**Hand-over note after the visit to the blade-enclosure customer**

They build blade-server enclosures and need a plug-in mains power supply, two rack units high, that staff can change while the servers run. Several share the load. Volume is 30,000 a year.

- **Power:** at least 2,000 W at 12 V DC on 200 to 240 V mains, and 1,000 W on 100 to 127 V. Efficiency at half load: 94% or better.
- **Bay:** takes a case 106.5 mm wide, 84 mm high and 245.3 mm long, with 0.4 mm of play across. Up to 15 mm may stand out in front.
- **Socket at the rear:** takes a card edge 88.5 mm wide and 1.6 mm thick. Its upper face lies 10 mm below the case top and it reaches 8.7 mm past the rear. The socket grips with up to 120 N and lets go after 5 mm.
- **Bay roof:** ends in a steel bar 3 mm deep and 1.5 mm thick, 0.4 mm above the case. Its rear face is 6 mm behind our front face. A slot behind it gives 3 mm of room above the case. We may bear on the bar, and 5 mm above it is free.
- **Cord:** their C13 leads, on the right of the front. The supply must not leave the bay with the cord in.
- **Swap:** one hand, no tools, 30 N at most. It locks itself when home. A careless 40 N pull must do no harm. Mass: 2.6 kg at most.
- **Air:** enters at the rear and the left side and leaves at the front. It also airs the enclosure, so 30 l/s in all. Rooms reach 35 °C.
- **Safety:** IEC 62368-1; a 12 mm test finger must reach neither live nor moving parts.
- **Cost:** aim for a works cost of 140 euros.

We stamp sheet metal and build circuit boards. We have no welding bay, and our board test has a single DC supply.

# The design

**What the bay, the socket and the hand ask**

- 2,000 W at 12 V is 167 A. I size the output for 2,200 W, or 183 A, to keep a tenth in hand.
- I estimate 140 W of loss at full load. At a 15 K rise that needs 140 / (1.2 x 1000 x 15) = 7.8 l/s, so the enclosure's 30 l/s sizes the fan.
- The socket grips with 120 N and the hand may give 30 N, so the handle must multiply at least four times.

**Sharing out a front of 106.5 x 84 mm**

1. **One 80 mm fan, 76 mm deep, with two counter-rotating rotors.** A 60 mm fan would leave more room for the inlet, but has 0.56 of the area. The air would leave 1.8 times as fast, with three times the velocity head.
2. **The C14 inlet stands upright beside the fan.** The fan ends 82.5 mm across, which leaves 24 mm for the 19 mm inlet and the handle. The filter board stands behind them against the right wall, 4 mm clear of the fan at its chokes.
3. **The main board hangs under the top.** The socket sets its height, and the parts get 71 mm below it. A board on the floor would need another joint for 183 A; even 0.1 milliohm there loses 3.3 W.

**Getting it in and out**

4. **A lever on the right edge.** A fixed handle would need the full 120 N, and thumbscrews are slow with one hand. The lever is 2 mm steel and turns 65 degrees on a shoulder rivet. A horn pushes on the front of the bay's bar and a tooth draws on its back. The grip's middle is 62 mm from the pivot and the bar at most 10 mm, so 120 N takes about 19 N, pulled square to the arm, before friction. Open, the horn's root has moved from 0.5 to 9.5 mm behind the front face. The bar's front starts at 3 mm, so the module moves about 6.5 mm.
5. **A rocking grip as the latch.** Its hook stands 1.2 mm up through a leaf-spring catch. Rocking the grip 18 degrees lowers the hook by 2 mm. The pull that frees it also swings the lever.
6. **A tab on the lever guards the cord.** It lies under the inlet, behind the plug's shoulder. At 10 degrees it has come 6.7 mm forward into the plug, while the horn is still short of the bar. A switch would add a part and wiring, and would not hold the module back.

**A flush case without welding**

7. **Case, base and fan bracket are 1 mm galvanised steel.** At 1.5 mm, some 0.1 m² of sheet would add 0.39 kg and bring the mass to 2.7 kg. One gauge also serves the cost aim. Laps are screwed; the 0.8 mm heads sit in 0.9 mm dimples, so nothing catches in the bay.
8. **The inlet panel is set back 2 mm, and the step is lanced.** This makes room for the lever's tab. A drawn step would need forming stages that the cost aim does not allow.

**Air past live parts**

9. **The left wall is vented and a folded film stands 9 mm behind it.** Film on the wall would close the vents; no film would leave live parts behind them. Air passes under the film (9 x 144 mm), round its front end (9 x 73 mm) and through four columns ahead of it (820 mm²): about 2,800 mm². The rear grille adds 150 holes of 5 x 5 mm, or 3,750 mm².
10. **One extruded sink carries eight power devices.** They lose 52 W. Its fins have 0.023 m² of surface; at 45 W/m²K that is a 50 K rise.

**Losses and 183 A**

11. **The boost stage has no input bridge.** 94% at half load allows 64 W. Leaving one diode out of the path saves about 1 V x 9 A = 9 W at full load. The output is rectified by transistors on the board, since diodes at 0.5 V would lose 92 W.
12. **Five equal copper bars, 26.5 x 50 x 2 mm, carry the output.** They stand edge-on in the intake and cool the output stage as fins. One die for all five serves the cost aim.
13. **The primary control is a separate card on a 20-pin header.** With one DC supply, we can test it alone and then run the main board's 12 V side. At its test the card is set to hold the mains current to 10 A; only cards for North America go without this limit.

**Making**

- Case, base, bracket: progressive dies, the first two outside face up so the burr stands inside; webs of at least 1 mm, bend reliefs, extruded collars for threads.
- Lever: DC01, stamped, case-hardened, tumbled, nickel-plated, baked; rounded corners.
- Catch: 0.5 mm 301 spring strip, stamped and tumbled; bend radius 2 mm.
- Pivot rivet: cold-headed and plated, set at assembly.
- Grip and LED holder: moulded PC-ABS V0 with draft; the grip needs a core pin and a slide.
- Latch spring: coiled 304 wire.
- Sink: 6063 extrusion, sawn, drilled, tapped.
- Bars: blanked, tumbled, tinned.
- Liners, pads, labels: steel-rule die; round corners on the flat ones. The vent liner is then folded warm.
- Boards: etched FR-4, six layers for the main board and four for the control card.
- Bought: fan, guard, inlet, wound parts, semiconductors, LED, standoffs, screws.

**Assembly**

1. Clinch standoffs, posts and earth stud; screw the lever's cheek to the right wall.
2. Rivet in the catch. Pin grip and spring to the lever; rivet the lever on over its wave washer.
3. Fit inlet, earth lead, LED, side liner and filter board.
4. Screw the bracket to the fan; fit both.
5. Bolt devices to the sink; solder up and test the main board.
6. Stick in the top liner, screw in the board, hang the vent liner, clip the leads.
7. Fit guard, base and labels. Test earth bond and insulation.

**Check against the brief**

- Case 106.5 x 84 x 245.3 mm: met as drawn; the seal label takes 0.1 of the 0.4 mm of play. The grip stands 0.3 mm past the side, but only in front of the bay.
- In front: met, 12.3 of 15 mm. Above the case: met, 2.3 of 3 mm shut and at most 5.7 of 0.4 + 1.5 + 5 = 6.9 mm while it opens.
- Card edge: met, 88.5 x 1.6 mm, 10 mm down, 8.7 mm out.
- 2,000 W and 1,000 W: sized for 2,200 W and 1,200 W; to be tested. Outside North America the cord's 10 A keeps both out of reach at the lowest voltages.
- C13 cord: fits, but **missed on power** outside North America at the lowest voltages. The inlet is rated 15 A in North America and 10 A elsewhere. About 2,130 W passes 10 A below 213 V, and 1,000 W at 100 V takes nearly 11 A. In modules for elsewhere the control card therefore limits the input to 10 A. That leaves about 10 x 200 x 0.94 = 1,880 W at 200 V and just over 900 W at 100 V, short of the 2,000 W and 1,000 W asked for. The customer has yet to accept this, and no module is released for elsewhere before then.
- 94% at half load: estimated 96%, or 42 W lost. That can't include the fan's full 48 W, so its draw at 30 l/s must be worked out and all losses held to 64 W; to be tested.
- Draw of 5 mm: met, about 6.5 mm.
- 30 N: about 19 N before friction; to be tested.
- Self-locking, no tools: met. The catch drops over a 1.2 mm barb, which the grip lowers by 2 mm.
- Sharing the load, swap while running: not shown. The circuits for both aren't in the model yet and must be designed, then tried in parallel.
- 40 N pull: to be tested on the grip, the lever's tab and the case's ledge. The lever isn't shown to bear it: at the grip's end it gives 40 x 40 / 11.8 = 136 MPa beside the tab, where the relief leaves 6 mm of width, before its notch effect is counted. With the cord in, the tab takes 40 x 76 / 39 = 78 N; at its tip that gives 78 x 5.5 / 2 = 215 MPa at the bend. DC01 has at least 140 MPa before hardening, so arm and tab need more width or a stronger steel.
- Cord guard: to be tried with the customer's plugs.
- Mass: 2.35 kg calculated against 2.6 kg; capacitors and small board parts aren't drawn, so a full module must be weighed.
- 30 l/s and 35 °C: the fan gives about 60 l/s free; flow and temperatures to be tested. The film costs the side vents some of their flow.
- 12 mm finger: met by size. Gaps are about 6 mm at most in the guard, 4.2 mm across the vents and 5 mm in the grille; the widest, at the rear's upper corners, is 8 mm.
- IEC 62368-1: to be tested.
- 30,000 a year: dies and moulds suit it; assembly time is to be worked out.
- 140 euros: not costed, which must be done before release. One sheet gauge, the lanced step and equal bars serve it.

design.py (build123d, millimetres) builds the pieces and their assembly, and ends with product, the parts list, where each made piece names the folder of its shop programs. Its other words: bodies: what moves as one, the first standing still; joins: how the copies of a body hold; joints: a tree, each at 0 in the pose drawn; after: joints that move first; holds_by: the pair that keeps a setting, or hand, or load; stops: copies that meet at the end of a range; followers: pushed along until they touch; springs: their two ends; cables: drawn only; order: each copy with the way it comes from, and how far; show: about six seconds of the product at work; part_of: the larger machine; limbs: a latch, tab or flap that bends as part of its piece; yearly: how many are made in a year; spec: the ratings, loads, sizes and flows of such a product; tools: tool points with their payload. Part 1 of 2:

FILE: design.py
from math import cos, radians, sin, sqrt, tan

from build123d import *


# Case and base: x across, y from the fan end to the rear, z up
W, L, H = 106.5, 245.3, 84
T, R = 1, 1  # sheet, inside bend radius
BEND = T + R
RELIEF, GAP, LANCE = 1.2, 0.2, 0.04  # a lance is a cut without scrap
TOP_END, SEAM_Y, SEAM_Z, JOGGLE_Z = 241, 70.5, 14.3, 16.4
REAR_LIP_X, REAR_LIP_Z, LIP_START, LIP_END, LIP_Z = 9, 79, 83, 236.5, 4.5
DIMPLE_D, DIMPLE_H, COLLAR_H, M3_CLEAR, M3_FLOAT = 6.6, 0.9, 1.1, 3.4, 4.2
LAP = T + DIMPLE_H  # the inner sheet of a lap lies against the backs of the dimples
RECESS_AT, RECESS_SIZE, RECESS_R, RECESS_H = (W / 2, 168.5), (78, 132), 2, 0.4
VENT_Y, VENT_Z, VENT_COLUMNS, VENT_ROWS, VENT_PITCH, VENT_WEB = 81, 48.5, 29, 9, (5.28, 6.4), 1.05
GRILLE_Z, GRILLE_TOP, GRILLE_COUNT, GRILLE_HOLE, GRILLE_PITCH = 36, 70, (15, 10), 5, 6.05
SIDE_HOLES, SIDE_HOLE_D = [(3.2, 13.2), (3.2, 63.9)], 2.5
TOP_HOLE, TOP_HOLE_D = (101, 10.7), 3
SEAM_SCREW, REAR_SCREW, FRONT_SCREW = (151, 9), (240.3, 58), (21.4, 5.5)
RIGHT_SCREW, TIE_SCREWS = (45, 5.5), [(25.5, 44), (25.5, 74)]

# Fan, bracket and guard
FAN, FAN_X, FAN_Z, FAN_PITCH, FAN_FLANGE = 80, 42.5, H / 2, 71.5, 4  # fan 80 seat
FAN_DEPTH, HUB_LENGTH = 76, 28
HUB_D, OPENING_D, OPENING_FLATS = 42, 85, 75
FAN_NOTCHES = [(0, 14.5), (35.5, 42.5), (63.5, SEAM_Y)]  # in the base's flange, where the fan is square
FAN_LUG, FAN_HOLE, FAN_SCREW, FAN_CLEAR = 12, 4.3, (5, 13), 5.3  # the screws form their thread in the fan's corner lugs
BRACKET_Y, BRACKET_TAB = T + FAN_DEPTH, 9.5
BRACKET_SCREWS = [(FAN_X + s * 26, 84.6) for s in (-1, 1)]
WIRE, RING_R, RING_PITCH, RINGS, GUARD_RISE, EYE_R, WELD_SINK = 1.6, 8.2, 7.2, 5, 4.4, 3.6, 0.2

# Inlet panel, set back, and its cheek that carries the lever
PANEL_Y, STEP_X, CHEEK_X, CHEEK_END, WALL_START = 2, 82.6, 103.9, 31, 19
INLET_X, INLET_Z, INLET_W, INLET_H, INLET_NOSE, INLET_SCREWS = 93.3, 53.5, 19, 28.5, 2, 40
C14_RECESS, C14_DEPTH, C14_PIN, C14_PITCH, C14_EARTH = (16.3, 24.25), 17, (4, 2), 14, 4  # IEC 60320 C14
INLET_PINS = [(-C14_EARTH / 2, C14_PITCH / 2), (-C14_EARTH / 2, -C14_PITCH / 2), (C14_EARTH / 2, 0)]  # line, neutral, earth
INLET_FLOOR, INLET_WALL, INLET_TAIL, INLET_EYE, INLET_FLANGE = INLET_NOSE - C14_DEPTH, 2.5, 8, 5.8, 4
LED_Z, HOLDER_Z, LED_HOLE, LED_SEAT = 18, 8.7, 3.4, 2.7
LED_BACK = PANEL_Y + T + LED_SEAT + 1
SINK_D, SINK_HOLE = 5.6, 4.2  # countersinks in the panel
SLOT_X, LEDGE_X, SLOT_Z = 97.7, 96.5, (8, 22)  # takes the grip's hook
EARTH_STUD, PRESS_ROOM = (23, 26), (29.5, 33)  # the wall leaves the cheek bare at the stud and the catch's rivets

# Lever and latch, as (y, z)
LEVER_T, LEVER_X, LEVER_FRONT, LEVER_BACK, HUB_R = 2, 105.5, 0.8, 10, 6
PIVOT, SWING, PIVOT_D, RIVET_TAIL, RIVET_SINK = (7.5, 76), 65, 5, 3.5, 7.4
TAB_Z, TAB_END, TAB_RELIEF = (35.8, 38.8), 98, 2.5  # under the inlet's nose, behind the shoulder of an IEC 60320 C13 plug; a relief on each side of its bend
JOG_Z, JOG_ANGLE, WINDOW_Y, SHUT_Z = 34.2, 40, 6, 26  # shut, the arm stops in a notch of the cheek
GRIP_X, GRIP_W, GRIP_D, GRIP_Y, GRIP_TOP, RELEASE = 103, 7, 7.6, -8.5, 28.5, 18
GRIP_PIN, PIN_D, PIN_HOLE, PIN_LENGTH = (-2.5, 19.5), 2.5, 2.48, 6  # from the outer side, into a blind hole
REST_Y, PULL_Y, STOP_Z, BARB, BARB_GAP, HOOK_END, HOOK_X = -5.4, -1, 13.5, 1.2, 0.4, 10.2, (-4.4, -2)
HOOK_GAP = 0.8  # on each side of the hook in the catch's window
SPRING_D, SPRING_WIRE, SPRING_Z = 4.2, 0.5, (3, 20.5)
CATCH_T, CATCH_R, CATCH_Z, CATCH_EDGE, CATCH_ROOT, CATCH_LIFT = 0.5, 2, 19.2, 3.7, (21, 29), 5
CATCH_RIVETS, CATCH_RIVET_D = [(25, 6), (25, 12.5)], 2.5

# Main board, hung from the top; (u, v) as seen on its parts' side
PCB, STANDOFF_D, STANDOFF_H, FILM = 1.6, 4.2, 10, 0.5
STANDOFFS, POSTS = [(x, y) for x in (6.5, W - 6.5) for y in (91.5, 236)], [(21, 197), (74.3, 188)]  # the posts' ends lie under labels
BOARD_U, BOARD_V, DUCT_U, DUCT_V = (2.5, W - 2.5), (87, 241), 95.7, (97, 230.5)  # cut back along the vents
TONGUE_U, TONGUE_END, FINGER_START, FINGER_PITCH = (9, W - 9), 254, 245, 2.54
KEY_U, KEY_W = W / 2 - 10.5 * FINGER_PITCH, 1.8
SINK_AT, SINK_LENGTH, SINK_HEIGHT, SPINE, FOOT, FIN, FIN_PITCH, FINS, FIN_SPAN = (52, 136.5), 69, 64, 8, 6, 1.5, 6, 7, 32
DEVICE_ROW, DEVICE_T, DEVICE_HOLE_Z, LEAD_BACK, SINK_SCREWS = (-25.5, -8.5, 8.5, 25.5), 5, 19, 2.5, (-17, 17)
BAR_SIZE, BAR_LEG, BAR_V, BAR_U = (26.5, 2, 50), 2.8, 226, {"SA": 25, "GND": 39, "SB": 53, "RAW": 60, "+12V": 82.5}  # each bar by its net
TRANSFORMER_SIZE, FOIL_TAB, FOIL_Z, FOIL_LAP = (39, 38, 42), (1.5, 26), 10, 8
CARD_AT, CARD_SIZE, HEADER, HEADER_Z = (6.5, 130), (54, 36), 2.5, 4
# Leads of the large parts: (x, y, diameter of the hole)
DEVICE_PINS = [(x, 0, 1.6) for x in (-5.45, 0, 5.45)]  # TO-247
CHOKE_PINS = [(-6, -8, 2), (6, 8, 2)]
TANK_PINS = [(-9, 0, 2), (9, 0, 2)]
TRANSFORMER_PINS = [(8, -16.5, 2), (16, -16.5, 2)]
BAR_PINS = [(5.8 * (k - 2), 0, 3.6) for k in range(5)]
HEADER_PINS = [(2.54 * (k - 9.5), 0, 1) for k in range(20)]
TAB_PINS = [(x, 0, 1.4) for x in (-2.54, 2.54)]  # 6.3 quick-connect tab
MAINS_CHOKE_PINS = [(x, y, 1.5) for x in (6.5, -6.5) for y in (5.5, -5.5)]
# Their seats: (u, v, angle)
BOOST_SEATS, BRIDGE_SEATS = ([(SINK_AT[0] + s * (SPINE / 2 + FILM + LEAD_BACK), SINK_AT[1] + v, s * 90) for v in DEVICE_ROW] for s in (-1, 1))
CHOKE_SEATS, TANK_SEAT, TRANSFORMER_SEAT = [(23, 115, 0), (23, 150, 0)], (84.5, 165, 90), (45.5, 192, 0)
BAR_SEATS, HEADER_SEAT = [(u, BAR_V, 90) for u in BAR_U.values()], (CARD_AT[0] + (PCB + HEADER) / 2, CARD_AT[1], 90)
TAB_SEATS, TAB_HEIGHT = [(24, 92, 90), (16, 92, 90)], 10  # line, neutral
FAN_PLUG, LED_PLUG = [(6.5, 212.5 + 3 * k) for k in range(5)], [(13.5 + 2 * k, 233) for k in range(2)]
CLIP_Y, CLIP_Z = (105, 200), 24  # hold the fan's and the LED's leads away from the primary side

# Filter board, upright beside the fan; (u, v) from its lower rear corner
FILTER_AT, FILTER_SIZE, FILTER_STANDOFF, FILTER_HOLE_D = (85.5, 12), (53, 68), (5.6, 3), 4.4
FILTER_HOLES = [(4.5, 63.5), (4.5, 10), (48.5, 4.5)]
MAINS_CHOKE_SEATS = [(38, 19.5, 0), (13.5, 36.5, 180)]
FILTER_IN, FILTER_OUT = [(49.2, 65), (31.5, 49.5)], [(5.5, 51.5), (24.5, 51)]  # line, neutral

# Insulating liners
LINER_AT, LINER_SIZE = ((BOARD_U[0] + DUCT_U) / 2, 165), (DUCT_U - BOARD_U[0], 150)
SIDE_LINER_AT, SIDE_LINER_SIZE = (FILTER_SIZE[0] / 2, 36.5), (FILTER_SIZE[0], 63)
VENT_LINER_X, VENT_LINER_Y, VENT_LINER_Z, VENT_LINER_FOLD = T + 9, (DUCT_V[0] + 1, 242), 10, 6.5  # it stands 9 back from the vents and 9 over the floor

# Blank labels: (middle, size)
LABEL_T = 0.1
RATING_LABEL, CODE_LABEL, ROUND_LABEL, SEAL = (65.5, 173, 51, 119), (27.5, 214, 24, 36), (32.2, 188, 12), (77, 9.3, 34, 11)

ON = (Align.CENTER, Align.CENTER, Align.MIN)
UNDER = (Align.CENTER, Align.CENTER, Align.MAX)


def side(x, y, z, inward):
    """A place on a side wall; its z points into the case."""
    return Location((x, y, z), (0, 90 * inward, 0))


def front(x, y, z):
    """A place on a front face; its z points out of the case."""
    return Location((x, y, z), (90, 0, 0))


def top(x, y):
    return Location((x, y, H), (0, 180, 0))


def sunk(place, depth):
    return place * Pos(0, 0, depth)


def seat(u, v, angle=0):
    return Location((u, v, PCB), (0, 0, angle))


MAIN = Location((W, 0, H - STANDOFF_H), (0, 180, 0))
FILTER = Location(Plane((W - LAP - FILTER_STANDOFF[1], *FILTER_AT), x_dir=(0, -1, 0), z_dir=(-1, 0, 0)))
FAN_HOLES = [(FAN_X + i * FAN_PITCH / 2, FAN_Z + k * FAN_PITCH / 2) for i in (-1, 1) for k in (-1, 1)]
WALLS = [(0, 1), (W, -1)]
SEAM_SPOTS = [side(x, *SEAM_SCREW, s) for x, s in WALLS]
WALL_SPOTS = [*[side(x, *REAR_SCREW, s) for x, s in WALLS], side(0, *FRONT_SCREW, 1), side(W, *RIGHT_SCREW, -1)]
TOP_SPOTS = [top(*p) for p in BRACKET_SCREWS]
TIE_SPOTS, TIE_H = [side(W, *p, -1) for p in TIE_SCREWS], W - T - CHEEK_X
INLET_SPOTS = [front(INLET_X, PANEL_Y, INLET_Z + s * INLET_SCREWS / 2) for s in (-1, 1)]
HOLDER_SPOT = front(INLET_X, PANEL_Y, HOLDER_Z)
FILTER_SPOTS = [FILTER * Pos(u, v, -LAP - FILTER_STANDOFF[1]) for u, v in FILTER_HOLES]
POST_SPOTS = [sunk(top(W - u, v), RECESS_H) for u, v in POSTS]
STUD_SPOT, RIVET_SPOTS = side(CHEEK_X, *EARTH_STUD, -1) * Rot(0, 0, -90), [side(CHEEK_X, *p, -1) for p in CATCH_RIVETS]
CLIP_SPOTS = [side(W - T, y, CLIP_Z, -1) for y in CLIP_Y]


def bent(plane, points, start, end, t=T, r=R):
    """A strip bent along a centre line drawn on the plane, from start to end along its normal."""
    with BuildPart() as strip:
        with BuildSketch(plane.offset(start)):
            with BuildLine():
                FilletPolyline(*points, radius=r + t / 2)
            trace(line_width=t)
        extrude(amount=end - start, dir=plane.z_dir)
    return strip.part


def block(x, y, z, mode=Mode.SUBTRACT):
    with Locations((min(x), min(y), min(z))):
        Box(*[abs(b - a) for a, b in (x, y, z)], align=Align.MIN, mode=mode)


def punch(places, d, depth=T):
    with Locations(*places):
        Cylinder(d / 2, depth, align=ON, mode=Mode.SUBTRACT)


def dimples(places, h=DIMPLE_H, hole=M3_CLEAR):
    with Locations(*[sunk(p, T) for p in places]):
        Cone(DIMPLE_D / 2 + h, DIMPLE_D / 2, h, align=ON)
    with Locations(*places):
        Cone(DIMPLE_D / 2 + h, DIMPLE_D / 2, h, align=ON, mode=Mode.SUBTRACT)
    punch(places, hole, T + h)


def collars(places):
    """Extruded holes, tapped M3."""
    with Locations(*places):
        Cylinder((3 + T) / 2, T + COLLAR_H, align=ON)
    punch(places, 3, T + COLLAR_H)


def pins(holes):
    for x, y, d in holes:
        with Locations((x, y, -PCB - 1)):
            Cylinder(d / 2 - 0.1, PCB + 1, align=ON)


def drill_seats(places, holes):
    for x, y, d in holes:
        punch([seat(*p) * Pos(x, y, -PCB) for p in places], d, PCB)


def turned(point, centre, angle):
    """A (y, z) point after the lever or the grip has opened by the angle."""
    y, z, a = point[0] - centre[0], point[1] - centre[1], radians(angle)
    return centre[0] + y * cos(a) + z * sin(a), centre[1] - y * sin(a) + z * cos(a)


def vent_holes():
    """(y, z, height): every second column is staggered and ends in longer holes."""
    pitch, half = VENT_PITCH[1], (VENT_ROWS - 1) / 2
    plain = [(k - half, 1) for k in range(VENT_ROWS)]
    staggered = [(0.25 - half, 1.5), *[(k + 0.5 - half, 1) for k in range(1, VENT_ROWS - 2)], (half - 0.25, 1.5)]
    return [(VENT_Y + i * VENT_PITCH[0], VENT_Z + k * pitch, n * pitch - VENT_WEB) for i in range(VENT_COLUMNS) for k, n in (staggered if i % 2 else plain)]


def make_case():
    m, XZ = T / 2, Plane.XZ
    knee = JOGGLE_Z - (R + m) * tan(radians(22.5))
    inlet_z = [INLET_Z + s * (INLET_H + GAP) / 2 for s in (-1, 1)]
    with BuildPart() as case:
        # Top and side walls, with a lead-in at the rear
        add(bent(XZ, [(m, 0), (m, H - m), (W - m, H - m), (W - m, 0)], 0, -L))
        with BuildSketch(Plane.YZ):
            Polygon((TOP_END, H), (TOP_END, 80), (L, 71), (L, H), align=None)
            with Locations((SEAM_Y - GAP, 0)):
                Rectangle(L, SEAM_Z + 2 * GAP, align=Align.MIN)
            with Locations((SEAM_Y - GAP, 0), (LIP_END, 0)):
                Rectangle(RELIEF, JOGGLE_Z + T, align=Align.MIN)
            with Locations((SEAM_Y, 0)):
                Rectangle(LIP_END - SEAM_Y, JOGGLE_Z, align=Align.MIN)
        extrude(amount=W, mode=Mode.SUBTRACT)
        # Joggled lips behind the base's flanges, cut short beside the fan, and the lip over the card edge
        for x, s in WALLS:
            lip = [(x + s * m, JOGGLE_Z + T), (x + s * m, knee), (x + s * (LAP + m), knee - LAP), (x + s * (LAP + m), LIP_Z)]
            add(bent(XZ, [*lip[:2], (x + s * (DIMPLE_H + m), knee - DIMPLE_H)], GAP - SEAM_Y - RELIEF, -LIP_START))
            add(bent(XZ, lip, -LIP_START, -LIP_END))
        add(bent(Plane.YZ, [(TOP_END - T, H - m), (TOP_END + BEND - m, H - m), (TOP_END + BEND - m, REAR_LIP_Z)], REAR_LIP_X, W - REAR_LIP_X))
        # Notch for the lever; its ledge stops the swing
        block((CHEEK_X, W), (0, WALL_START), (PIVOT[1], H))
        block((CHEEK_X, W), (0, PIVOT[0] + HUB_R + 0.5), (0, H))
        block((CHEEK_X, W), (0, PRESS_ROOM[0]), (0, PRESS_ROOM[1]))
        # Fan panel
        block((BEND, W), (0, BEND + 0.6), (H - T, H))
        add(bent(Plane.YZ, [(BEND + T, H - m), (m, H - m), (m, 0)], BEND + T, STEP_X))
        block((T + GAP, BEND + T), (0, T), (0, H - BEND - T), Mode.ADD)
        with BuildSketch(XZ):
            with Locations((FAN_X, FAN_Z)):
                Circle(OPENING_D / 2)
                Rectangle(OPENING_FLATS, OPENING_FLATS, mode=Mode.INTERSECT)
            with Locations(*FAN_HOLES):
                Circle(FAN_CLEAR / 2)
        extrude(amount=-T, mode=Mode.SUBTRACT)
        # Inlet panel, folded down from the top further back; the step is lanced in place of drawn
        root, corner = PANEL_Y + BEND, CHEEK_X - BEND
        block((STEP_X, CHEEK_X), (0, root), (H - T, H))
        block((corner, CHEEK_X), (0, root + 0.6), (H - T, H))
        add(bent(Plane.YZ, [(root + T, H - m), (PANEL_Y + m, H - m), (PANEL_Y + m, 0)], STEP_X + LANCE, corner))
        # Its cheek, and the windows for inlet, lever and hook
        add(bent(Plane.XY, [(corner - T, PANEL_Y + m), (CHEEK_X - m, PANEL_Y + m), (CHEEK_X - m, CHEEK_END)], 0, H - BEND - 0.6))
        block((CHEEK_X - T, CHEEK_X), (root + 0.6, CHEEK_END), (0, H - T - GAP), Mode.ADD)
        for x, z in ((INLET_X - (INLET_W + GAP) / 2, inlet_z), (corner - 0.6, (SHUT_Z, INLET_Z)), (SLOT_X, SLOT_Z), (LEDGE_X, (CATCH_Z, SLOT_Z[1]))):
            block((x, CHEEK_X), (0, WINDOW_Y), z)
        block((corner, CHEEK_X), (0, LEVER_BACK), (SHUT_Z, JOG_Z + 1))
        with Locations(*INLET_SPOTS, HOLDER_SPOT):
            CounterSinkHole(SINK_HOLE / 2, SINK_D / 2, depth=T, counter_sink_angle=90)
        punch([front(INLET_X, PANEL_Y + T, LED_Z)], LED_HOLE)
        punch([side(CHEEK_X, *PIVOT, -1)], RIVET_TAIL + 0.1)
        punch([STUD_SPOT], 4)
        punch(RIVET_SPOTS, CATCH_RIVET_D + 0.1)
        # Label recess
        with BuildSketch(Plane(sunk(top(*RECESS_AT), T + RECESS_H))):
            RectangleRounded(*RECESS_SIZE, RECESS_R)
        extrude(amount=-RECESS_H, taper=-45)
        with BuildSketch(Plane(sunk(top(*RECESS_AT), RECESS_H))):
            RectangleRounded(*RECESS_SIZE, RECESS_R)
        extrude(amount=-RECESS_H, taper=-45, mode=Mode.SUBTRACT)
        # Screw seats and holes
        dimples(WALL_SPOTS + FILTER_SPOTS)
        dimples(TOP_SPOTS, hole=M3_FLOAT)  # the bracket follows the fan's length
        dimples(TIE_SPOTS, TIE_H)
        collars([sunk(p, T + TIE_H) for p in TIE_SPOTS] + [sunk(p, LAP) for p in SEAM_SPOTS])
        punch([top(*p) for p in STANDOFFS] + POST_SPOTS, STANDOFF_D)
        punch([top(*TOP_HOLE)], TOP_HOLE_D)
        punch([side(0, *p, 1) for p in SIDE_HOLES], SIDE_HOLE_D)
        # Vents
        for height in {h for _, _, h in vent_holes()}:
            with Locations(*[(m, y, z) for y, z, h in vent_holes() if h == height]):
                Box(2 * T, VENT_PITCH[0] - VENT_WEB, height, mode=Mode.SUBTRACT)
    return case.part


def make_base():
    m, XZ, inner = T / 2, Plane.XZ, LAP + BEND
    with BuildPart() as base:
        # Floor with flush flanges behind the seam and inner flanges before it
        add(bent(XZ, [(m, SEAM_Z), (m, m), (W - m, m), (W - m, SEAM_Z)], -SEAM_Y, -L))
        block((0, W), (L - BEND, L), (0, BEND + T))
        add(bent(XZ, [(LAP + m, 10), (LAP + m, m), (W - LAP - m, m), (W - LAP - m, 10)], -T - GAP, RELIEF - SEAM_Y))
        block((inner + 0.6, W - inner - 0.6), (SEAM_Y - RELIEF, SEAM_Y), (0, T), Mode.ADD)
        block((W - inner - 0.6, W), (0, CHEEK_END + T), (0, 10))
        block((STEP_X - GAP, W), (0, PANEL_Y + T + GAP), (0, T))
        for y0, y1 in FAN_NOTCHES:
            block((0, inner + 0.6), (y0, y1), (0, 10))
            block((T + GAP, inner + 0.6), (y0 + RELIEF, y1 - RELIEF), (0, T), Mode.ADD)
        # Rear grille
        add(bent(Plane.YZ, [(L - BEND - T, m), (L - m, m), (L - m, GRILLE_TOP)], inner + 0.6, W - inner - 0.6))
        add(bent(Plane.XY, [(LAP + m, LIP_END + GAP), (LAP + m, L - m), (W - LAP - m, L - m), (W - LAP - m, LIP_END + GAP)], 2 * BEND + T, GRILLE_TOP))
        dimples(SEAM_SPOTS)
        collars([sunk(p, LAP) for p in WALL_SPOTS])
        with Locations(front(W / 2, L - m, GRILLE_Z)), GridLocations(GRILLE_PITCH, GRILLE_PITCH, *GRILLE_COUNT):
            Box(GRILLE_HOLE, GRILLE_HOLE, 2 * T, mode=Mode.SUBTRACT)
    return base.part


def make_fan_bracket():
    y, z = BRACKET_Y + T / 2, H - LAP - T / 2
    with BuildPart() as bracket:
        with BuildSketch(Plane.XZ.offset(-BRACKET_Y)):
            with Locations((FAN_X, FAN_Z)):
                RectangleRounded(FAN, FAN, 2)
                Circle(OPENING_FLATS / 2, mode=Mode.SUBTRACT)
            with Locations(*FAN_HOLES):
                Circle(FAN_CLEAR / 2, mode=Mode.SUBTRACT)
            with Locations(*[(x, H - LAP) for x, _ in BRACKET_SCREWS]):
                Rectangle(BRACKET_TAB + 2 * RELIEF, 2 * BEND + RELIEF, mode=Mode.SUBTRACT)
        extrude(amount=-T)
        for x, screw_y in BRACKET_SCREWS:
            add(bent(Plane.YZ, [(y, z - 3), (y, z), (screw_y + 4.5, z)], x - BRACKET_TAB / 2, x + BRACKET_TAB / 2))
        collars([sunk(p, LAP) for p in TOP_SPOTS])
    return bracket.part

def make_lever():
    m, py, pz = LEVER_T / 2, *PIVOT
    knee, tab_y = JOG_Z - (LEVER_X - GRIP_X) / tan(radians(JOG_ANGLE)), PANEL_Y - GAP - m
    root, low, high = tab_y + R + m, TAB_Z[0] - TAB_RELIEF, TAB_Z[1] + TAB_RELIEF
    heel = [turned((py + r, pz), PIVOT, -SWING) for r in (10.5, HUB_R)]
    pull = [turned((PULL_Y, z), GRIP_PIN, RELEASE) for z in (STOP_Z + 1, 10.5)]
    with BuildPart() as lever:
        # Outline: the tooth draws the module in behind the bay's lip, the horn levers it out
        with BuildSketch(Plane.YZ.offset(TAB_END)) as outline:
            Polygon((LEVER_BACK, pz - 9), (py + HUB_R, pz - 3), (py + HUB_R - 0.3, pz + 2), heel[1], heel[0], (10, 86.3), (6.5, 86.3),  # tooth
                    (5.5, 81.5), (0.5, 81.5), (-3, 85), (-5.3, 80.6), (LEVER_FRONT, 72),  # horn
                    (LEVER_FRONT, high), (root, high), (root, low), (-1.6, low - 0.8), (-3.4, 30), (-3.8, 27),  # arm
                    (-6.2, 23), (-6.2, 17), (REST_Y, STOP_Z), (REST_Y, pull[1][1]), pull[1], pull[0], (PANEL_Y - 1, 16),  # tail
                    (PANEL_Y - 0.5, SHUT_Z + 2), (LEVER_BACK, SHUT_Z + 2), align=None)
            fillet(outline.vertices().filter_by(lambda v: abs(v.X - LEVER_FRONT) < 0.01 and v.Y > high + 1), 10)
            fillet(outline.vertices().filter_by(lambda v: abs(v.X - root) > 0.01 and (v.X < -5 or v.X > root or v.Y < high + 1 or v.Y > 80)), 0.6)
            with Locations((root, low + TAB_RELIEF / 2), (root, high - TAB_RELIEF / 2)):
                Circle(TAB_RELIEF / 2, mode=Mode.SUBTRACT)
        # Set in a little under the tab, so that the grip's cheeks stay within the case's width
        arm = extrude(amount=W - TAB_END, mode=Mode.PRIVATE) & bent(Plane.XZ, [(LEVER_X, 90), (LEVER_X, JOG_Z), (GRIP_X, knee), (GRIP_X, 0)], -20, 20, LEVER_T)
        thicken(arm.faces().filter_by(lambda f: f.normal_at().X > 0.7), -LEVER_T)
        # Finger over the spring, with a spigot in its end coil
        with BuildSketch(Plane.YZ.offset(GRIP_X - m)) as finger:
            Polygon((-3, SPRING_Z[1]), (-3, 28.5), (-5.7, 27), (GRIP_Y - 1.8, 22.3), (GRIP_Y - 2.3, SPRING_Z[1]), align=None)
            with Locations((GRIP_Y, SPRING_Z[1])):
                Rectangle(LEVER_T, 1.8, align=(Align.CENTER, Align.MAX))
            fillet(finger.vertices(), 0.4)
        extrude(amount=LEVER_T, dir=(1, 0, 0))
        punch([side(GRIP_X - m, *GRIP_PIN, 1)], PIN_D + 0.2, LEVER_T)
        # Tab, folded in under the inlet's corner: the lever can't open until the cord is out
        add(bent(Plane.XY, [(LEVER_X, root + 1), (LEVER_X, tab_y), (TAB_END, tab_y)], *TAB_Z, LEVER_T))
        fillet(lever.edges().filter_by(Axis.Y).group_by(Axis.X)[0], 1)
        with Locations(side(LEVER_X + m, *PIVOT, 1)):
            CounterSinkHole(PIVOT_D / 2 + 0.1, RIVET_SINK / 2, depth=LEVER_T, counter_sink_angle=90)
    return lever.part


def rivet_profile(formed=True):
    """(r, z) from the flush head down; z = 0 is the shoulder."""
    r, tail, high, head = PIVOT_D / 2, RIVET_TAIL / 2, W - CHEEK_X, 2.5
    end = [(tail, -T), (head, -T), (head, -T - 1), (0, -T - 1)] if formed else [(x, -T - (head / tail) ** 2) for x in (tail, 0)]
    return [(0, high), (r + 0.9, high), (r + 0.9, high - 0.3), (r, high - 1.2), (r, 0), (tail, 0), *end]


def revolved(points):
    with BuildPart() as piece:
        with BuildSketch(Plane.XZ):
            Polygon(*points, align=None)
        revolve()
    return piece.part


def make_pivot_rivet():
    return revolved(rivet_profile())


def grip_pocket():
    """Spring bore and the slot for the lever, open to the top; it is wider beside the hook."""
    def wedge(half, low, y):
        with BuildPart() as slot:
            with BuildSketch(Plane.XZ.offset(-12)):
                Polygon((-half, low), (half, low), (half + 0.3, 38), (-half - 0.3, 38), align=None)
            extrude(amount=12 - y)
        return slot.part

    with BuildPart() as pocket:
        with BuildSketch(Plane.XY.offset(SPRING_Z[0])):
            with Locations((0, GRIP_Y)):
                Circle(SPRING_D / 2 + 0.3)
        extrude(amount=35, taper=-0.5)
        with BuildSketch(Plane.YZ):
            Polygon((REST_Y + 0.04, 7.3), (PULL_Y - 0.04, 7.3), (PULL_Y + 0.02, STOP_Z), (12, STOP_Z), (12, 38), (GRIP_Y, 38), (GRIP_Y, STOP_Z), (REST_Y - 0.02, STOP_Z), align=None)
        add(extrude(amount=2, both=True, mode=Mode.PRIVATE) & wedge(LEVER_T / 2 + 0.1, 7.3, GRIP_Y))
        add(wedge(-HOOK_X[1], STOP_Z, PANEL_Y))
    return pocket.part


def make_grip():
    barb_y, barb_z, arm_z = CATCH_EDGE + BARB_GAP, CATCH_Z + BARB, CATCH_Z - BARB_GAP
    with BuildPart() as grip:
        with BuildSketch(Plane.YZ) as cheek:
            Polygon((GRIP_Y, 5.5), (0.5, 5.5), (0.5, 22), (-1, GRIP_TOP), (GRIP_Y, GRIP_TOP), align=None)
            fillet(cheek.vertices().filter_by(lambda v: v.X > GRIP_Y + 1), 1.5)
        extrude(amount=GRIP_W / 2, both=True, taper=1)
        with Locations((0, GRIP_Y, 0.3)):
            Cylinder(GRIP_D / 2, 30, align=ON)
        fillet(grip.edges().sort_by(Axis.Z)[0], 1.2)
        # Sloping top
        with BuildSketch(Plane.YZ):
            Polygon((-14, 20), (-6.5, GRIP_TOP - 1), (-3, GRIP_TOP + 0.2), (-3, 32), (-14, 32), align=None)
        extrude(amount=GRIP_D, both=True, mode=Mode.SUBTRACT)
        # Hook on the inner cheek, with a ramp of 20 degrees
        with BuildSketch(Plane.YZ):
            Polygon((0, STOP_Z), (4, STOP_Z), (HOOK_END, 16), (HOOK_END, barb_z - 2), (barb_y + 0.6, barb_z), (barb_y, barb_z), (barb_y, arm_z), (0, arm_z), align=None)
        extrude(amount=HOOK_X[0], dir=(1, 0, 0))
        add(grip_pocket(), mode=Mode.SUBTRACT)
        punch([side(GRIP_W / 2, *GRIP_PIN, -1)], PIN_HOLE, PIN_LENGTH)
    return grip.part


def make_catch():
    """Leaf spring: the hook's ramp lifts it, and its window drops over the barb; its ear rests on the panel's ledge."""
    wall, left, tip = CHEEK_X - T, LEDGE_X + 0.3, PANEL_Y + 0.3
    fold, wide, (y0, y1), m = wall - CATCH_T - CATCH_R, LEDGE_X - 2, CATCH_ROOT, CATCH_T / 2
    with BuildPart() as catch:
        with BuildSketch(Plane.XY.offset(CATCH_Z)) as blade:
            Polygon((left, tip - 0.8), (SLOT_X + 0.3, tip - 0.8), (SLOT_X + 0.3, tip), (wall - 0.3, tip), (wall - 0.3, 12), (fold, y0 - 2), (fold, y1), (wide, y1), (wide, y0), (left, 12), align=None)
            with Locations((GRIP_X + HOOK_X[0] - HOOK_GAP, CATCH_EDGE)):
                Rectangle(HOOK_X[1] - HOOK_X[0] + 2 * HOOK_GAP, HOOK_END - CATCH_EDGE, align=Align.MIN, mode=Mode.SUBTRACT)
            fillet(blade.vertices().filter_by(lambda v: v.Y < y1), 0.25)
        extrude(amount=CATCH_T)
        add(bent(Plane.XZ, [(fold - 1, CATCH_Z + m), (wall - m, CATCH_Z + m), (wall - m, 2)], -y0, -y1, CATCH_T, CATCH_R))
        punch([sunk(p, T) for p in RIVET_SPOTS], CATCH_RIVET_D + 0.1)
    return catch.part


def tube(outer, inner, length):
    with BuildPart() as piece:
        Cylinder(outer / 2, length, align=ON)
        if inner:
            punch([Location()], inner, length)
    return piece.part


def make_latch_spring():
    return tube(SPRING_D, SPRING_D - 2 * SPRING_WIRE, SPRING_Z[1] - SPRING_Z[0])


def make_led_holder():
    rise = LED_Z - HOLDER_Z
    with BuildPart() as holder:
        with BuildSketch(Plane.XY.offset(-LED_SEAT / 2)):
            with Locations((0, rise / 2)):
                SlotCenterToCenter(rise, 6.6, rotation=90)
        extrude(amount=LED_SEAT / 2, both=True, taper=1)
        with BuildSketch(Plane.XY.offset(-LED_SEAT)):
            Circle(3)
        extrude(amount=-5, taper=1)
        CounterSinkHole(1.2, 1.9, depth=8, counter_sink_angle=90)
        punch([Pos(0, rise, -LED_SEAT)], 3.1, LED_SEAT)
    return holder.part


def sink_section():
    with BuildSketch() as section:
        Rectangle(SPINE, SINK_HEIGHT, align=(Align.CENTER, Align.MIN))
        chamfer(section.vertices().group_by(Axis.Y)[0], (SPINE - FOOT) / 2)
        with Locations(*[(0, SINK_HEIGHT - FIN / 2 - k * FIN_PITCH) for k in range(FINS)]):
            Rectangle(FIN_SPAN, FIN)
        fillet(section.vertices(), 0.6)
    return section.sketch


def make_heat_sink():
    with BuildPart() as sink:
        extrude(Plane.XZ * sink_section(), SINK_LENGTH / 2, both=True)
        punch([side(-SPINE / 2, v, DEVICE_HOLE_Z, 1) for v in DEVICE_ROW], M3_CLEAR, SPINE)
        punch([Pos(0, v) for v in SINK_SCREWS], 3, 8)
        punch([Pos(0, v) for v in SINK_SCREWS], 2.5, 10)
    return sink.part


def make_sink_pad():
    with BuildPart() as pad:
        with BuildSketch():
            with Locations((0, 13.5)):
                RectangleRounded(SINK_LENGTH, 25, 1)
            with Locations(*[(v, DEVICE_HOLE_Z) for v in DEVICE_ROW]):
                Circle(1.6, mode=Mode.SUBTRACT)
        extrude(amount=FILM)
    return pad.part


def make_bus_bar():
    long, thick, high = BAR_SIZE
    with BuildPart() as bar:
        with BuildSketch(Plane.XZ) as outline:
            Rectangle(long, high, align=(Align.CENTER, Align.MIN))
            with Locations(*[(x, 0) for x, _, _ in BAR_PINS]):
                Rectangle(BAR_LEG, PCB + 1.5, align=(Align.CENTER, Align.MAX))
            fillet(outline.vertices().filter_by(lambda v: abs(v.Y) > 1), 1)
        extrude(amount=thick / 2, both=True)
    return bar.part


def make_main_board():
    (u0, u1), (v0, v1), (t0, t1) = BOARD_U, BOARD_V, TONGUE_U
    seats = [(BOOST_SEATS + BRIDGE_SEATS, DEVICE_PINS), (CHOKE_SEATS, CHOKE_PINS), ([TANK_SEAT], TANK_PINS), ([TRANSFORMER_SEAT], TRANSFORMER_PINS),
             (BAR_SEATS, BAR_PINS), (TAB_SEATS, TAB_PINS), ([HEADER_SEAT], HEADER_PINS)]
    with BuildPart() as board:
        with BuildSketch() as outline:
            Polygon((u0, v0), (u1, v0), (u1, v1), (t1, v1), (t1, TONGUE_END), (t0, TONGUE_END), (t0, v1), (u0, v1), align=None)
            with Locations((DUCT_U, DUCT_V[0])):
                Rectangle(W, DUCT_V[1] - DUCT_V[0], align=Align.MIN, mode=Mode.SUBTRACT)
            fillet(outline.vertices(), 1)
            with Locations((KEY_U, TONGUE_END)):
                SlotCenterToCenter(2 * (TONGUE_END - FINGER_START), KEY_W, rotation=90, mode=Mode.SUBTRACT)
        extrude(amount=PCB)
        punch([Pos(*p) for p in STANDOFFS + POSTS] + [Pos(SINK_AT[0], SINK_AT[1] + v) for v in SINK_SCREWS], 3.2, PCB)
        for places, holes in seats:
            drill_seats(places, holes)
    return board.part


def make_control_card():
    with BuildPart() as card:
        with BuildSketch():
            RectangleRounded(*CARD_SIZE, 1, align=(Align.CENTER, Align.MIN))
        extrude(amount=PCB)
        punch([Pos(x, HEADER_Z) for x, _, _ in HEADER_PINS], HEADER_PINS[0][2], PCB)
    return card.part


def make_filter_board():
    with BuildPart() as board:
        with BuildSketch():
            RectangleRounded(*FILTER_SIZE, 1, align=Align.MIN)
        extrude(amount=PCB)
        punch([Pos(*p) for p in FILTER_HOLES], FILTER_HOLE_D, PCB)
        punch([Pos(*p) for p in FILTER_IN + FILTER_OUT], 2, PCB)
        drill_seats(MAINS_CHOKE_SEATS, MAINS_CHOKE_PINS)
    return board.part


def film(size, thickness, notches=()):
    with BuildPart() as piece:
        with BuildSketch() as outline:
            Rectangle(*size)
            for at in notches:
                with Locations(at):
                    Rectangle(10, 10, mode=Mode.SUBTRACT)
            fillet(outline.vertices(), 0.8)
        extrude(amount=thickness)
    return piece.part


def make_top_liner():
    return film(LINER_SIZE, FILM, [(u - LINER_AT[0], v - LINER_AT[1]) for u, v in STANDOFFS + POSTS if u < DUCT_U])


def make_side_liner():
    return film(SIDE_LINER_SIZE, FILM, [(u - SIDE_LINER_AT[0], v - SIDE_LINER_AT[1]) for u, v in FILTER_HOLES])


def make_vent_liner():
    """Folded barrier between the open vents and all that is live; the side air passes before and under it. Its flange is stuck under the top and a lip stiffens it"""
    m, (y0, y1) = FILM / 2, VENT_LINER_Y
    x, low, high = VENT_LINER_X + m, VENT_LINER_Z + m, H - T - m
    with BuildPart() as liner:
        add(bent(Plane.XZ, [(x - VENT_LINER_FOLD, high), (x, high), (x, low), (x + VENT_LINER_FOLD, low)], -y0, -y1, FILM))
        block((0, x + m), (DUCT_V[1] - 1, y1), (H - STANDOFF_H - 2 * PCB, H))  # round the board's rear ear
    return liner.part


def make_rating_label():
    return film(RATING_LABEL[2:], LABEL_T)


def make_code_label():
    return film(CODE_LABEL[2:], LABEL_T)


def make_round_label():
    return tube(ROUND_LABEL[2], 0, LABEL_T)


def make_seal_label():
    return film(SEAL[2:], LABEL_T)


# Bought parts


def make_fan_frame():
    """The outlet face is z = 0; both motors hang on three vanes in the middle"""
    half = FAN_DEPTH / 2
    with BuildPart() as frame:
        with BuildSketch(*[Plane.XY.offset(-z) for z in (0, half - FAN_FLANGE / 2, FAN_DEPTH - FAN_FLANGE)]):
            RectangleRounded(FAN, FAN, 4)
        extrude(amount=-FAN_FLANGE)
        with BuildSketch(*[Plane.XY.offset(-z) for z in (0, FAN_DEPTH - FAN_LUG)]):
            RectangleRounded(FAN, FAN, 4)
            Rectangle(FAN, FAN - 24, mode=Mode.SUBTRACT)
            Rectangle(FAN - 24, FAN, mode=Mode.SUBTRACT)
        extrude(amount=-FAN_LUG)
        with GridLocations(FAN_PITCH, FAN_PITCH, 2, 2):
            Cylinder(FAN_HOLE / 2, FAN_DEPTH, align=UNDER, mode=Mode.SUBTRACT)
        Cylinder(FAN / 2 - 0.2, FAN_DEPTH, align=UNDER)
        Cylinder(FAN / 2 - 1.8, FAN_DEPTH, align=UNDER, mode=Mode.SUBTRACT)
        Cone(FAN / 2 - 1.8, FAN / 2 - 0.8, 3, align=UNDER, mode=Mode.SUBTRACT)
        with Locations((0, 0, -half)):
            Cylinder(HUB_D / 2, FAN_DEPTH - 2 * (HUB_LENGTH + 3))
            Cylinder(4, FAN_DEPTH - 20)
            with PolarLocations(29.5, 3, start_angle=90):
                Box(19, 2, 8)
    return frame.part


def make_rotor(blades, twist):
    """The hub's outer face is z = 0."""
    with BuildPart() as rotor:
        Cylinder(HUB_D / 2, HUB_LENGTH, align=UNDER)
        fillet(rotor.edges().sort_by(Axis.Z)[-1], 2)
        with BuildSketch():
            Circle(18)
            Circle(12, mode=Mode.SUBTRACT)
            with PolarLocations(15, 8):
                Rectangle(8, 2, mode=Mode.SUBTRACT)
        extrude(amount=-3, mode=Mode.SUBTRACT)
        punch([Pos(0, 0, -HUB_LENGTH)], 8.2, HUB_LENGTH - 7.8)
        section = Face(Wire.make_polygon([(r, y, 2 - HUB_LENGTH) for r, y in ((20, -0.9), (37.3, -1.2), (37.3, 1.2), (20, 0.9))]))
        with PolarLocations(0, blades):
            add(Solid.extrude_linear_with_rotation(section, (0, 0, 0), (0, 0, HUB_LENGTH - 5), twist))
    return rotor.part


def make_guard():
    """Two V-shaped legs over the rings step down to an eye at each end; z = 0 is the middle of the eyes' wire."""
    screw, apex, knee, neck = FAN_PITCH / sqrt(2), 7, RING_R + (RINGS - 1) * RING_PITCH + 2, 2
    throat, share = screw - sqrt((EYE_R + neck) ** 2 - neck**2), neck / (EYE_R + neck)
    with BuildLine() as half:
        FilletPolyline((apex, 0, GUARD_RISE), (knee, 0, GUARD_RISE), (knee + 3.4, 0, 0), (throat, 0, 0), radius=neck)
        into = TangentArc((throat, 0), (throat + share * (screw - throat), neck - share * neck), tangent=(1, 0))
        TangentArc(into @ 1, (screw + EYE_R * cos(radians(225)), EYE_R * sin(radians(225))), tangent=into % 1)
    with BuildLine() as line:
        add(half.line)
        mirror(half.line, Plane((0, 0, 0), z_dir=(1, -1, 0)))
        TangentArc((apex, 0, GUARD_RISE), (0, apex, GUARD_RISE), tangent=(-1, 0, 0))
    path = line.wire()
    with BuildPart() as guard:
        with BuildSketch(Plane(path @ 0, z_dir=path % 0)):
            Circle(WIRE / 2)
        leg = sweep(path=path, mode=Mode.PRIVATE)
        with PolarLocations(0, 2, start_angle=-45):
            add(leg)
        with Locations((0, 0, GUARD_RISE - WIRE + WELD_SINK)):
            for n in range(RINGS):
                Torus(RING_R + n * RING_PITCH, WIRE / 2)
    return guard.part


def make_inlet():
    """z = 0 is the face of the flange."""
    with BuildPart() as inlet:
        with BuildSketch(Plane.XY.offset(INLET_NOSE)):
            RectangleRounded(INLET_W, INLET_H, 1.5)
        extrude(amount=-C14_DEPTH - INLET_WALL)
        with BuildSketch() as flange:
            Polygon(*[(i * x, i * k * y) for i in (1, -1) for k, x, y in ((-1, 4, 24.5), (-1, INLET_W / 2 - 1.5, 14), (1, INLET_W / 2 - 1.5, 14), (1, 4, 24.5))], align=None)
            fillet(flange.vertices(), 3)
        extrude(amount=-INLET_FLANGE)
        with GridLocations(1, INLET_SCREWS, 1, 2):
            CounterSinkHole(M3_CLEAR / 2, 1.9, depth=INLET_FLANGE, counter_sink_angle=90)
        with BuildSketch(Plane.XY.offset(INLET_NOSE)) as recess:
            Rectangle(*C14_RECESS)
            chamfer(recess.vertices().group_by(Axis.X)[-1], 4.5)
        extrude(amount=-C14_DEPTH, mode=Mode.SUBTRACT)
        with Locations(*[(x, y, INLET_FLOOR) for x, y in INLET_PINS]):
            Box(C14_PIN[0] - 1, C14_PIN[1], INLET_WALL, align=UNDER, mode=Mode.SUBTRACT)
    return inlet.part


def make_inlet_pin(length):
    with BuildPart() as pin:
        Box(*C14_PIN, length, align=ON)
        chamfer(pin.edges().group_by(Axis.Z)[-1], 0.6)
        Box(C14_PIN[0] - 1, C14_PIN[1], INLET_WALL, align=UNDER)  # its neck is held in the inlet's floor
        with Locations((0, 0, -INLET_WALL)):  # solder lug with an eye for the lead
            Box(C14_PIN[0], 0.8, INLET_TAIL - INLET_WALL, align=UNDER)
        punch([front(0, T / 2, -INLET_EYE)], 2)
    return pin.part


def screw(d, length, head):
    """head: (r, z) from the shank up to the rim of the top."""
    high = head[-1][1]
    with BuildPart() as piece:
        add(revolved([(0, -length), (d / 2 - 0.3, -length), (d / 2, 0.3 - length), *head, (0, high)]))
        with BuildSketch(Plane.XZ, Plane.YZ):
            Polygon((-0.55 * d, high), (-0.15 * d, high - 0.5 * d), (0.15 * d, high - 0.5 * d), (0.55 * d, high), align=None)
        extrude(amount=0.12 * d, both=True, mode=Mode.SUBTRACT)
    return piece.part


def make_pan_screw(d, length):
    r, high = {3: (2.8, 2.4), 5: (4.1, 3.1)}[d]
    return screw(d, length, [(d / 2, 0), (r, 0), (r, 0.45 * high), (0.85 * r, 0.78 * high), (0.58 * r, high)])

def make_case_screw():
    """Flat head, flush in a flat-bottomed dimple in place of a coned one"""
    return screw(3, 4, [(1.5, 0), (2.75, 0), (2.75, 0.6), (2.55, 0.8)])


def make_sunk_screw(length):
    return screw(3, length, [(1.5, -1.3), (2.75, -0.05), (2.75, 0)])


def make_nut(d, flats, high, insert=0):
    with BuildPart() as nut:
        with BuildSketch():
            RegularPolygon(flats / 2, 6, major_radius=False)
            Circle(d / 2, mode=Mode.SUBTRACT)
        extrude(amount=high)
        if insert:
            add(tube(flats - 0.3, d, high + insert))
    return nut.part


def make_grip_pin():
    """Drawn smooth: three ridges at the end that goes in last bite into the grip"""
    return tube(PIN_D, 0, PIN_LENGTH)


def make_mains_tab():
    with BuildPart() as tab:
        Box(6.3, 0.8, TAB_HEIGHT, align=ON)
        with Locations(*[(x, y, 0) for x, y, _ in TAB_PINS]):
            Box(1, 0.8, PCB + 1, align=UNDER)
    return tab.part


def make_card_header():
    """It stands in the corner between the card's face and the main board."""
    with BuildPart() as header:
        Box(2 * HEADER_PINS[-1][0] + HEADER, HEADER, HEADER, align=ON)
        with Locations(*[(x, 0) for x, _, _ in HEADER_PINS]):
            with Locations((0, 0, -PCB - 1.2)):
                Box(0.64, 0.64, PCB + 1.2 + HEADER_Z, align=ON)
            with Locations((0, -0.32, HEADER_Z)):
                Box(0.64, HEADER / 2 + PCB + 1.5, 0.64, align=(Align.CENTER, Align.MIN, Align.CENTER))
    return header.part


def make_filter_standoff():
    """z = 0 is the face that is soldered to the board's back; its spigot stands in the hole."""
    d, high = FILTER_STANDOFF
    return revolved([(1.5, -high), (d / 2, -high), (d / 2, 0), (FILTER_HOLE_D / 2 - 0.1, 0), (FILTER_HOLE_D / 2 - 0.1, 1.4), (1.5, 1.4)])


def make_catch_rivet():
    with BuildPart() as rivet:
        Cylinder(CATCH_RIVET_D / 2, T + CATCH_T, align=UNDER)
        with BuildSketch(Plane.XZ):
            with BuildLine():
                Polyline((0, 1.5), (0, 0), (2.2, 0))
                TangentArc((0, 1.5), (2.2, 0), tangent=(1, 0))
            make_face()
        head = revolve()
        mirror(head, Plane.XY.offset(-(T + CATCH_T) / 2))
    return rivet.part


def make_cable_clip():
    with BuildPart() as clip:
        Box(12, 12, 1, align=ON)
        Box(10, 5, 6, align=ON)
        block((-4, 4), (-3, 3), (1, 5))
    return clip.part


def make_earth_lug():
    with BuildPart() as lug:
        add(tube(8, 4.3, 0.8))
        block((-1.8, 1.8), (3, 7), (0, 0.8), Mode.ADD)
        with Locations(Location((0, 6.5, 1.8), (-90, 0, 0))):
            Cylinder(1.8, 4.5, align=ON)
    return lug.part


def make_led():
    with BuildPart() as led:
        Cylinder(1.5, 5.16, align=ON)
        fillet(led.edges().sort_by(Axis.Z)[-1], 1.4)
        Cylinder(1.9, 1, align=ON)
        with GridLocations(2.5, 1, 2, 1):
            Box(0.5, 0.5, 4, align=UNDER)
    return led.part


def make_power_device():
    """TO-247; its leads stand on the x axis and its back faces +y."""
    with BuildPart() as device:
        block((-8, 8), (LEAD_BACK - DEVICE_T, LEAD_BACK), (4, 25), Mode.ADD)
        punch([front(0, LEAD_BACK, DEVICE_HOLE_Z)], 3.6, DEVICE_T)
        with Locations(*[(x, y, 0) for x, y, _ in DEVICE_PINS]):
            Box(2, 0.6, 4, align=ON)
            Box(1.2, 0.6, PCB + 1, align=UNDER)
    return device.part


def make_boost_choke():
    with BuildPart() as choke:
        with Locations(side(0, 0, 18, 1)):
            Cylinder(17, 20)
            Cylinder(6, 20, mode=Mode.SUBTRACT)
        fillet(choke.edges().filter_by(GeomType.CIRCLE), 4)
        Box(18, 22, 2.5, align=ON)
        pins(CHOKE_PINS)
    return choke.part


def make_mains_choke():
    with BuildPart() as choke:
        with Locations((0, 0, 1.5)):
            add(tube(22, 7, 12))
        fillet(choke.edges().filter_by(GeomType.CIRCLE), 3)
        Box(17, 15, 2, align=ON)
        pins(MAINS_CHOKE_PINS)
    return choke.part


def wound_core(width, depth, high, holes):
    """A ferrite core round its winding, on a base with the pins."""
    with BuildPart() as core:
        Box(width, depth, 3, align=ON)
        Box(width, 0.6 * depth, high, align=ON)
        block((-0.4 * width, 0.4 * width), (-depth, depth), (0.22 * high, 0.86 * high))
        Cylinder(0.46 * min(depth, 0.8 * width), 0.86 * high, align=ON)
        pins(holes)
    return core.part


def make_transformer():
    """The secondary's foils end in three tabs, which lap the bus bars of both rectifier legs and the centre tap."""
    (u, v, _), (thick, high) = TRANSFORMER_SEAT, FOIL_TAB
    with BuildPart() as transformer:
        add(wound_core(*TRANSFORMER_SIZE, TRANSFORMER_PINS))
        for net, s in (("SA", 1), ("SB", -1), ("RAW", -1)):
            face = BAR_U[net] - u + s * BAR_SIZE[1] / 2
            block((face, face + s * thick), (0, BAR_V - BAR_SIZE[0] / 2 + FOIL_LAP - v), (FOIL_Z, FOIL_Z + high), Mode.ADD)
    return transformer.part


if __name__ == "__main__":
    case_screw, inlet_screw, fan_screw, nut = make_case_screw(), make_sunk_screw(10), make_pan_screw(*FAN_SCREW), make_nut(3, 5.5, 2.4, 1.6)
    sink_screw, board_screw, device_screw = (make_pan_screw(3, length) for length in (8, 10, 25))
    device, choke, bar, pad, rivet = make_power_device(), make_boost_choke(), make_bus_bar(), make_sink_pad(), make_catch_rivet()
    tab, clip, wave_washer, live_pin = make_mains_tab(), make_cable_clip(), tube(7, 3.2, 0.5), make_inlet_pin(12)
    standoff, post, filter_standoff = tube(STANDOFF_D, 3, STANDOFF_H), tube(STANDOFF_D, 3, STANDOFF_H - RECESS_H), make_filter_standoff()
    fan, inlet = front(FAN_X, T, FAN_Z), front(INLET_X, PANEL_Y + T, INLET_Z)
    sink, clamp, flip = MAIN * seat(*SINK_AT), SPINE / 2 + FILM + DEVICE_T, Rot(180, 0, 0)
    on_recess = H - RECESS_H
    assembly = Compound(children=[
        Location() * make_case(),  # Case-1
        Location() * make_base(),  # Base-1
        Location() * make_fan_bracket(),  # Fan bracket-1
        *[sunk(p, DIMPLE_H) * flip * case_screw for p in TOP_SPOTS + WALL_SPOTS + SEAM_SPOTS],  # Case screw
        *[sunk(p, TIE_H) * flip * case_screw for p in TIE_SPOTS],  # Cheek screw
        *[sunk(p, DIMPLE_H) * flip * case_screw for p in FILTER_SPOTS],  # Filter screw
        Location() * make_lever(),  # Lever-1
        side(CHEEK_X, *PIVOT, 1) * make_pivot_rivet(),  # Pivot rivet-1
        side(CHEEK_X, *PIVOT, 1) * tube(10, 5.3, 0.5),  # Lever washer-1
        Pos(GRIP_X, 0, 0) * make_grip(),  # Grip-1
        side(GRIP_X + GRIP_W / 2, *GRIP_PIN, -1) * make_grip_pin(),  # Grip pin-1
        Pos(GRIP_X, GRIP_Y, SPRING_Z[0]) * make_latch_spring(),  # Latch spring-1
        Location() * make_catch(),  # Catch-1
        *[p * flip * rivet for p in RIVET_SPOTS],  # Catch rivet
        fan * make_fan_frame(),  # Fan frame-1
        sunk(fan, -2) * make_rotor(4, 75),  # Outlet rotor-1
        sunk(fan, 2 - FAN_DEPTH) * flip * make_rotor(5, -60),  # Inlet rotor-1
        *[front(x, BRACKET_Y + T, z) * flip * fan_screw for x, z in FAN_HOLES],  # Fan screw
        *[front(x, -WIRE, z) * fan_screw for x, z in FAN_HOLES],  # Guard screw
        front(FAN_X, -WIRE / 2, FAN_Z) * make_guard(),  # Guard-1
        inlet * make_inlet(),  # Inlet-1
        *[inlet * Pos(*p, INLET_FLOOR) * live_pin for p in INLET_PINS[:2]],  # Inlet pin
        inlet * Pos(*INLET_PINS[2], INLET_FLOOR) * make_inlet_pin(15),  # Inlet earth pin-1
        *[p * inlet_screw for p in INLET_SPOTS],  # Inlet screw
        *[sunk(p, -T - INLET_FLANGE) * flip * nut for p in INLET_SPOTS],  # Inlet nut
        sunk(HOLDER_SPOT, -T) * make_led_holder(),  # LED holder-1
        HOLDER_SPOT * make_sunk_screw(8),  # Holder screw-1
        front(INLET_X, LED_BACK, LED_Z) * make_led(),  # Status LED-1
        STUD_SPOT * tube(4, 0, 10),  # Earth stud-1
        sunk(STUD_SPOT, T) * tube(8, 4.3, 1),  # Toothed washer-1
        sunk(STUD_SPOT, T + 1) * make_earth_lug(),  # Earth lug-1
        sunk(STUD_SPOT, T + 1.8) * make_nut(4, 7, 3.2),  # Earth nut-1
        *[FILTER * Pos(*p) * filter_standoff for p in FILTER_HOLES],  # Filter standoff
        FILTER * Pos(*SIDE_LINER_AT, -DIMPLE_H - FILTER_STANDOFF[1]) * make_side_liner(),  # Side liner-1
        Location() * make_vent_liner(),  # Vent liner-1
        FILTER * make_filter_board(),  # Filter board-1
        *[FILTER * seat(*p) * make_mains_choke() for p in MAINS_CHOKE_SEATS],  # Mains choke
        *[top(*p) * standoff for p in STANDOFFS],  # Standoff
        *[p * post for p in POST_SPOTS],  # Post
        sunk(top(W - LINER_AT[0], LINER_AT[1]), T + RECESS_H) * make_top_liner(),  # Top liner-1
        MAIN * make_main_board(),  # Main board-1
        *[MAIN * seat(*p) * board_screw for p in STANDOFFS + POSTS],  # Board screw
        sink * make_heat_sink(),  # Heat sink-1
        *[sink * Pos(0, v, -PCB) * flip * sink_screw for v in SINK_SCREWS],  # Sink screw
        *[sink * Rot(0, 0, a) * front(0, -SPINE / 2, 0) * pad for a in (-90, 90)],  # Sink pad
        *[MAIN * seat(*p) * device for p in BOOST_SEATS[1::2]],  # Boost MOSFET
        MAIN * seat(*BOOST_SEATS[2]) * device,  # Boost diode-1
        MAIN * seat(*BOOST_SEATS[0]) * device,  # Return diode-1
        *[MAIN * seat(*p) * device for p in BRIDGE_SEATS],  # Bridge MOSFET
        *[sink * side(-clamp, v, DEVICE_HOLE_Z, -1) * device_screw for v in DEVICE_ROW],  # Device screw
        *[sink * side(clamp, v, DEVICE_HOLE_Z, 1) * wave_washer for v in DEVICE_ROW],  # Wave washer
        *[sink * side(clamp + 0.5, v, DEVICE_HOLE_Z, 1) * nut for v in DEVICE_ROW],  # Device nut
        *[MAIN * seat(*p) * choke for p in CHOKE_SEATS],  # Boost choke
        MAIN * seat(*TANK_SEAT) * wound_core(26, 19, 26, TANK_PINS),  # Resonant choke-1
        MAIN * seat(*TRANSFORMER_SEAT) * make_transformer(),  # Transformer-1
        *[MAIN * seat(*p) * bar for p in BAR_SEATS],  # Bus bar
        *[MAIN * seat(*p) * tab for p in TAB_SEATS],  # Mains tab
        MAIN * seat(*CARD_AT, 90) * front(0, PCB / 2, 0) * make_control_card(),  # Control card-1
        MAIN * seat(*HEADER_SEAT) * make_card_header(),  # Card header-1
        *[p * clip for p in CLIP_SPOTS],  # Cable clip
        Pos(*RATING_LABEL[:2], on_recess) * make_rating_label(),  # Rating label-1
        Pos(*CODE_LABEL[:2], on_recess) * make_code_label(),  # Code label-1
        Pos(*ROUND_LABEL[:2], on_recess) * make_round_label(),  # Round label-1
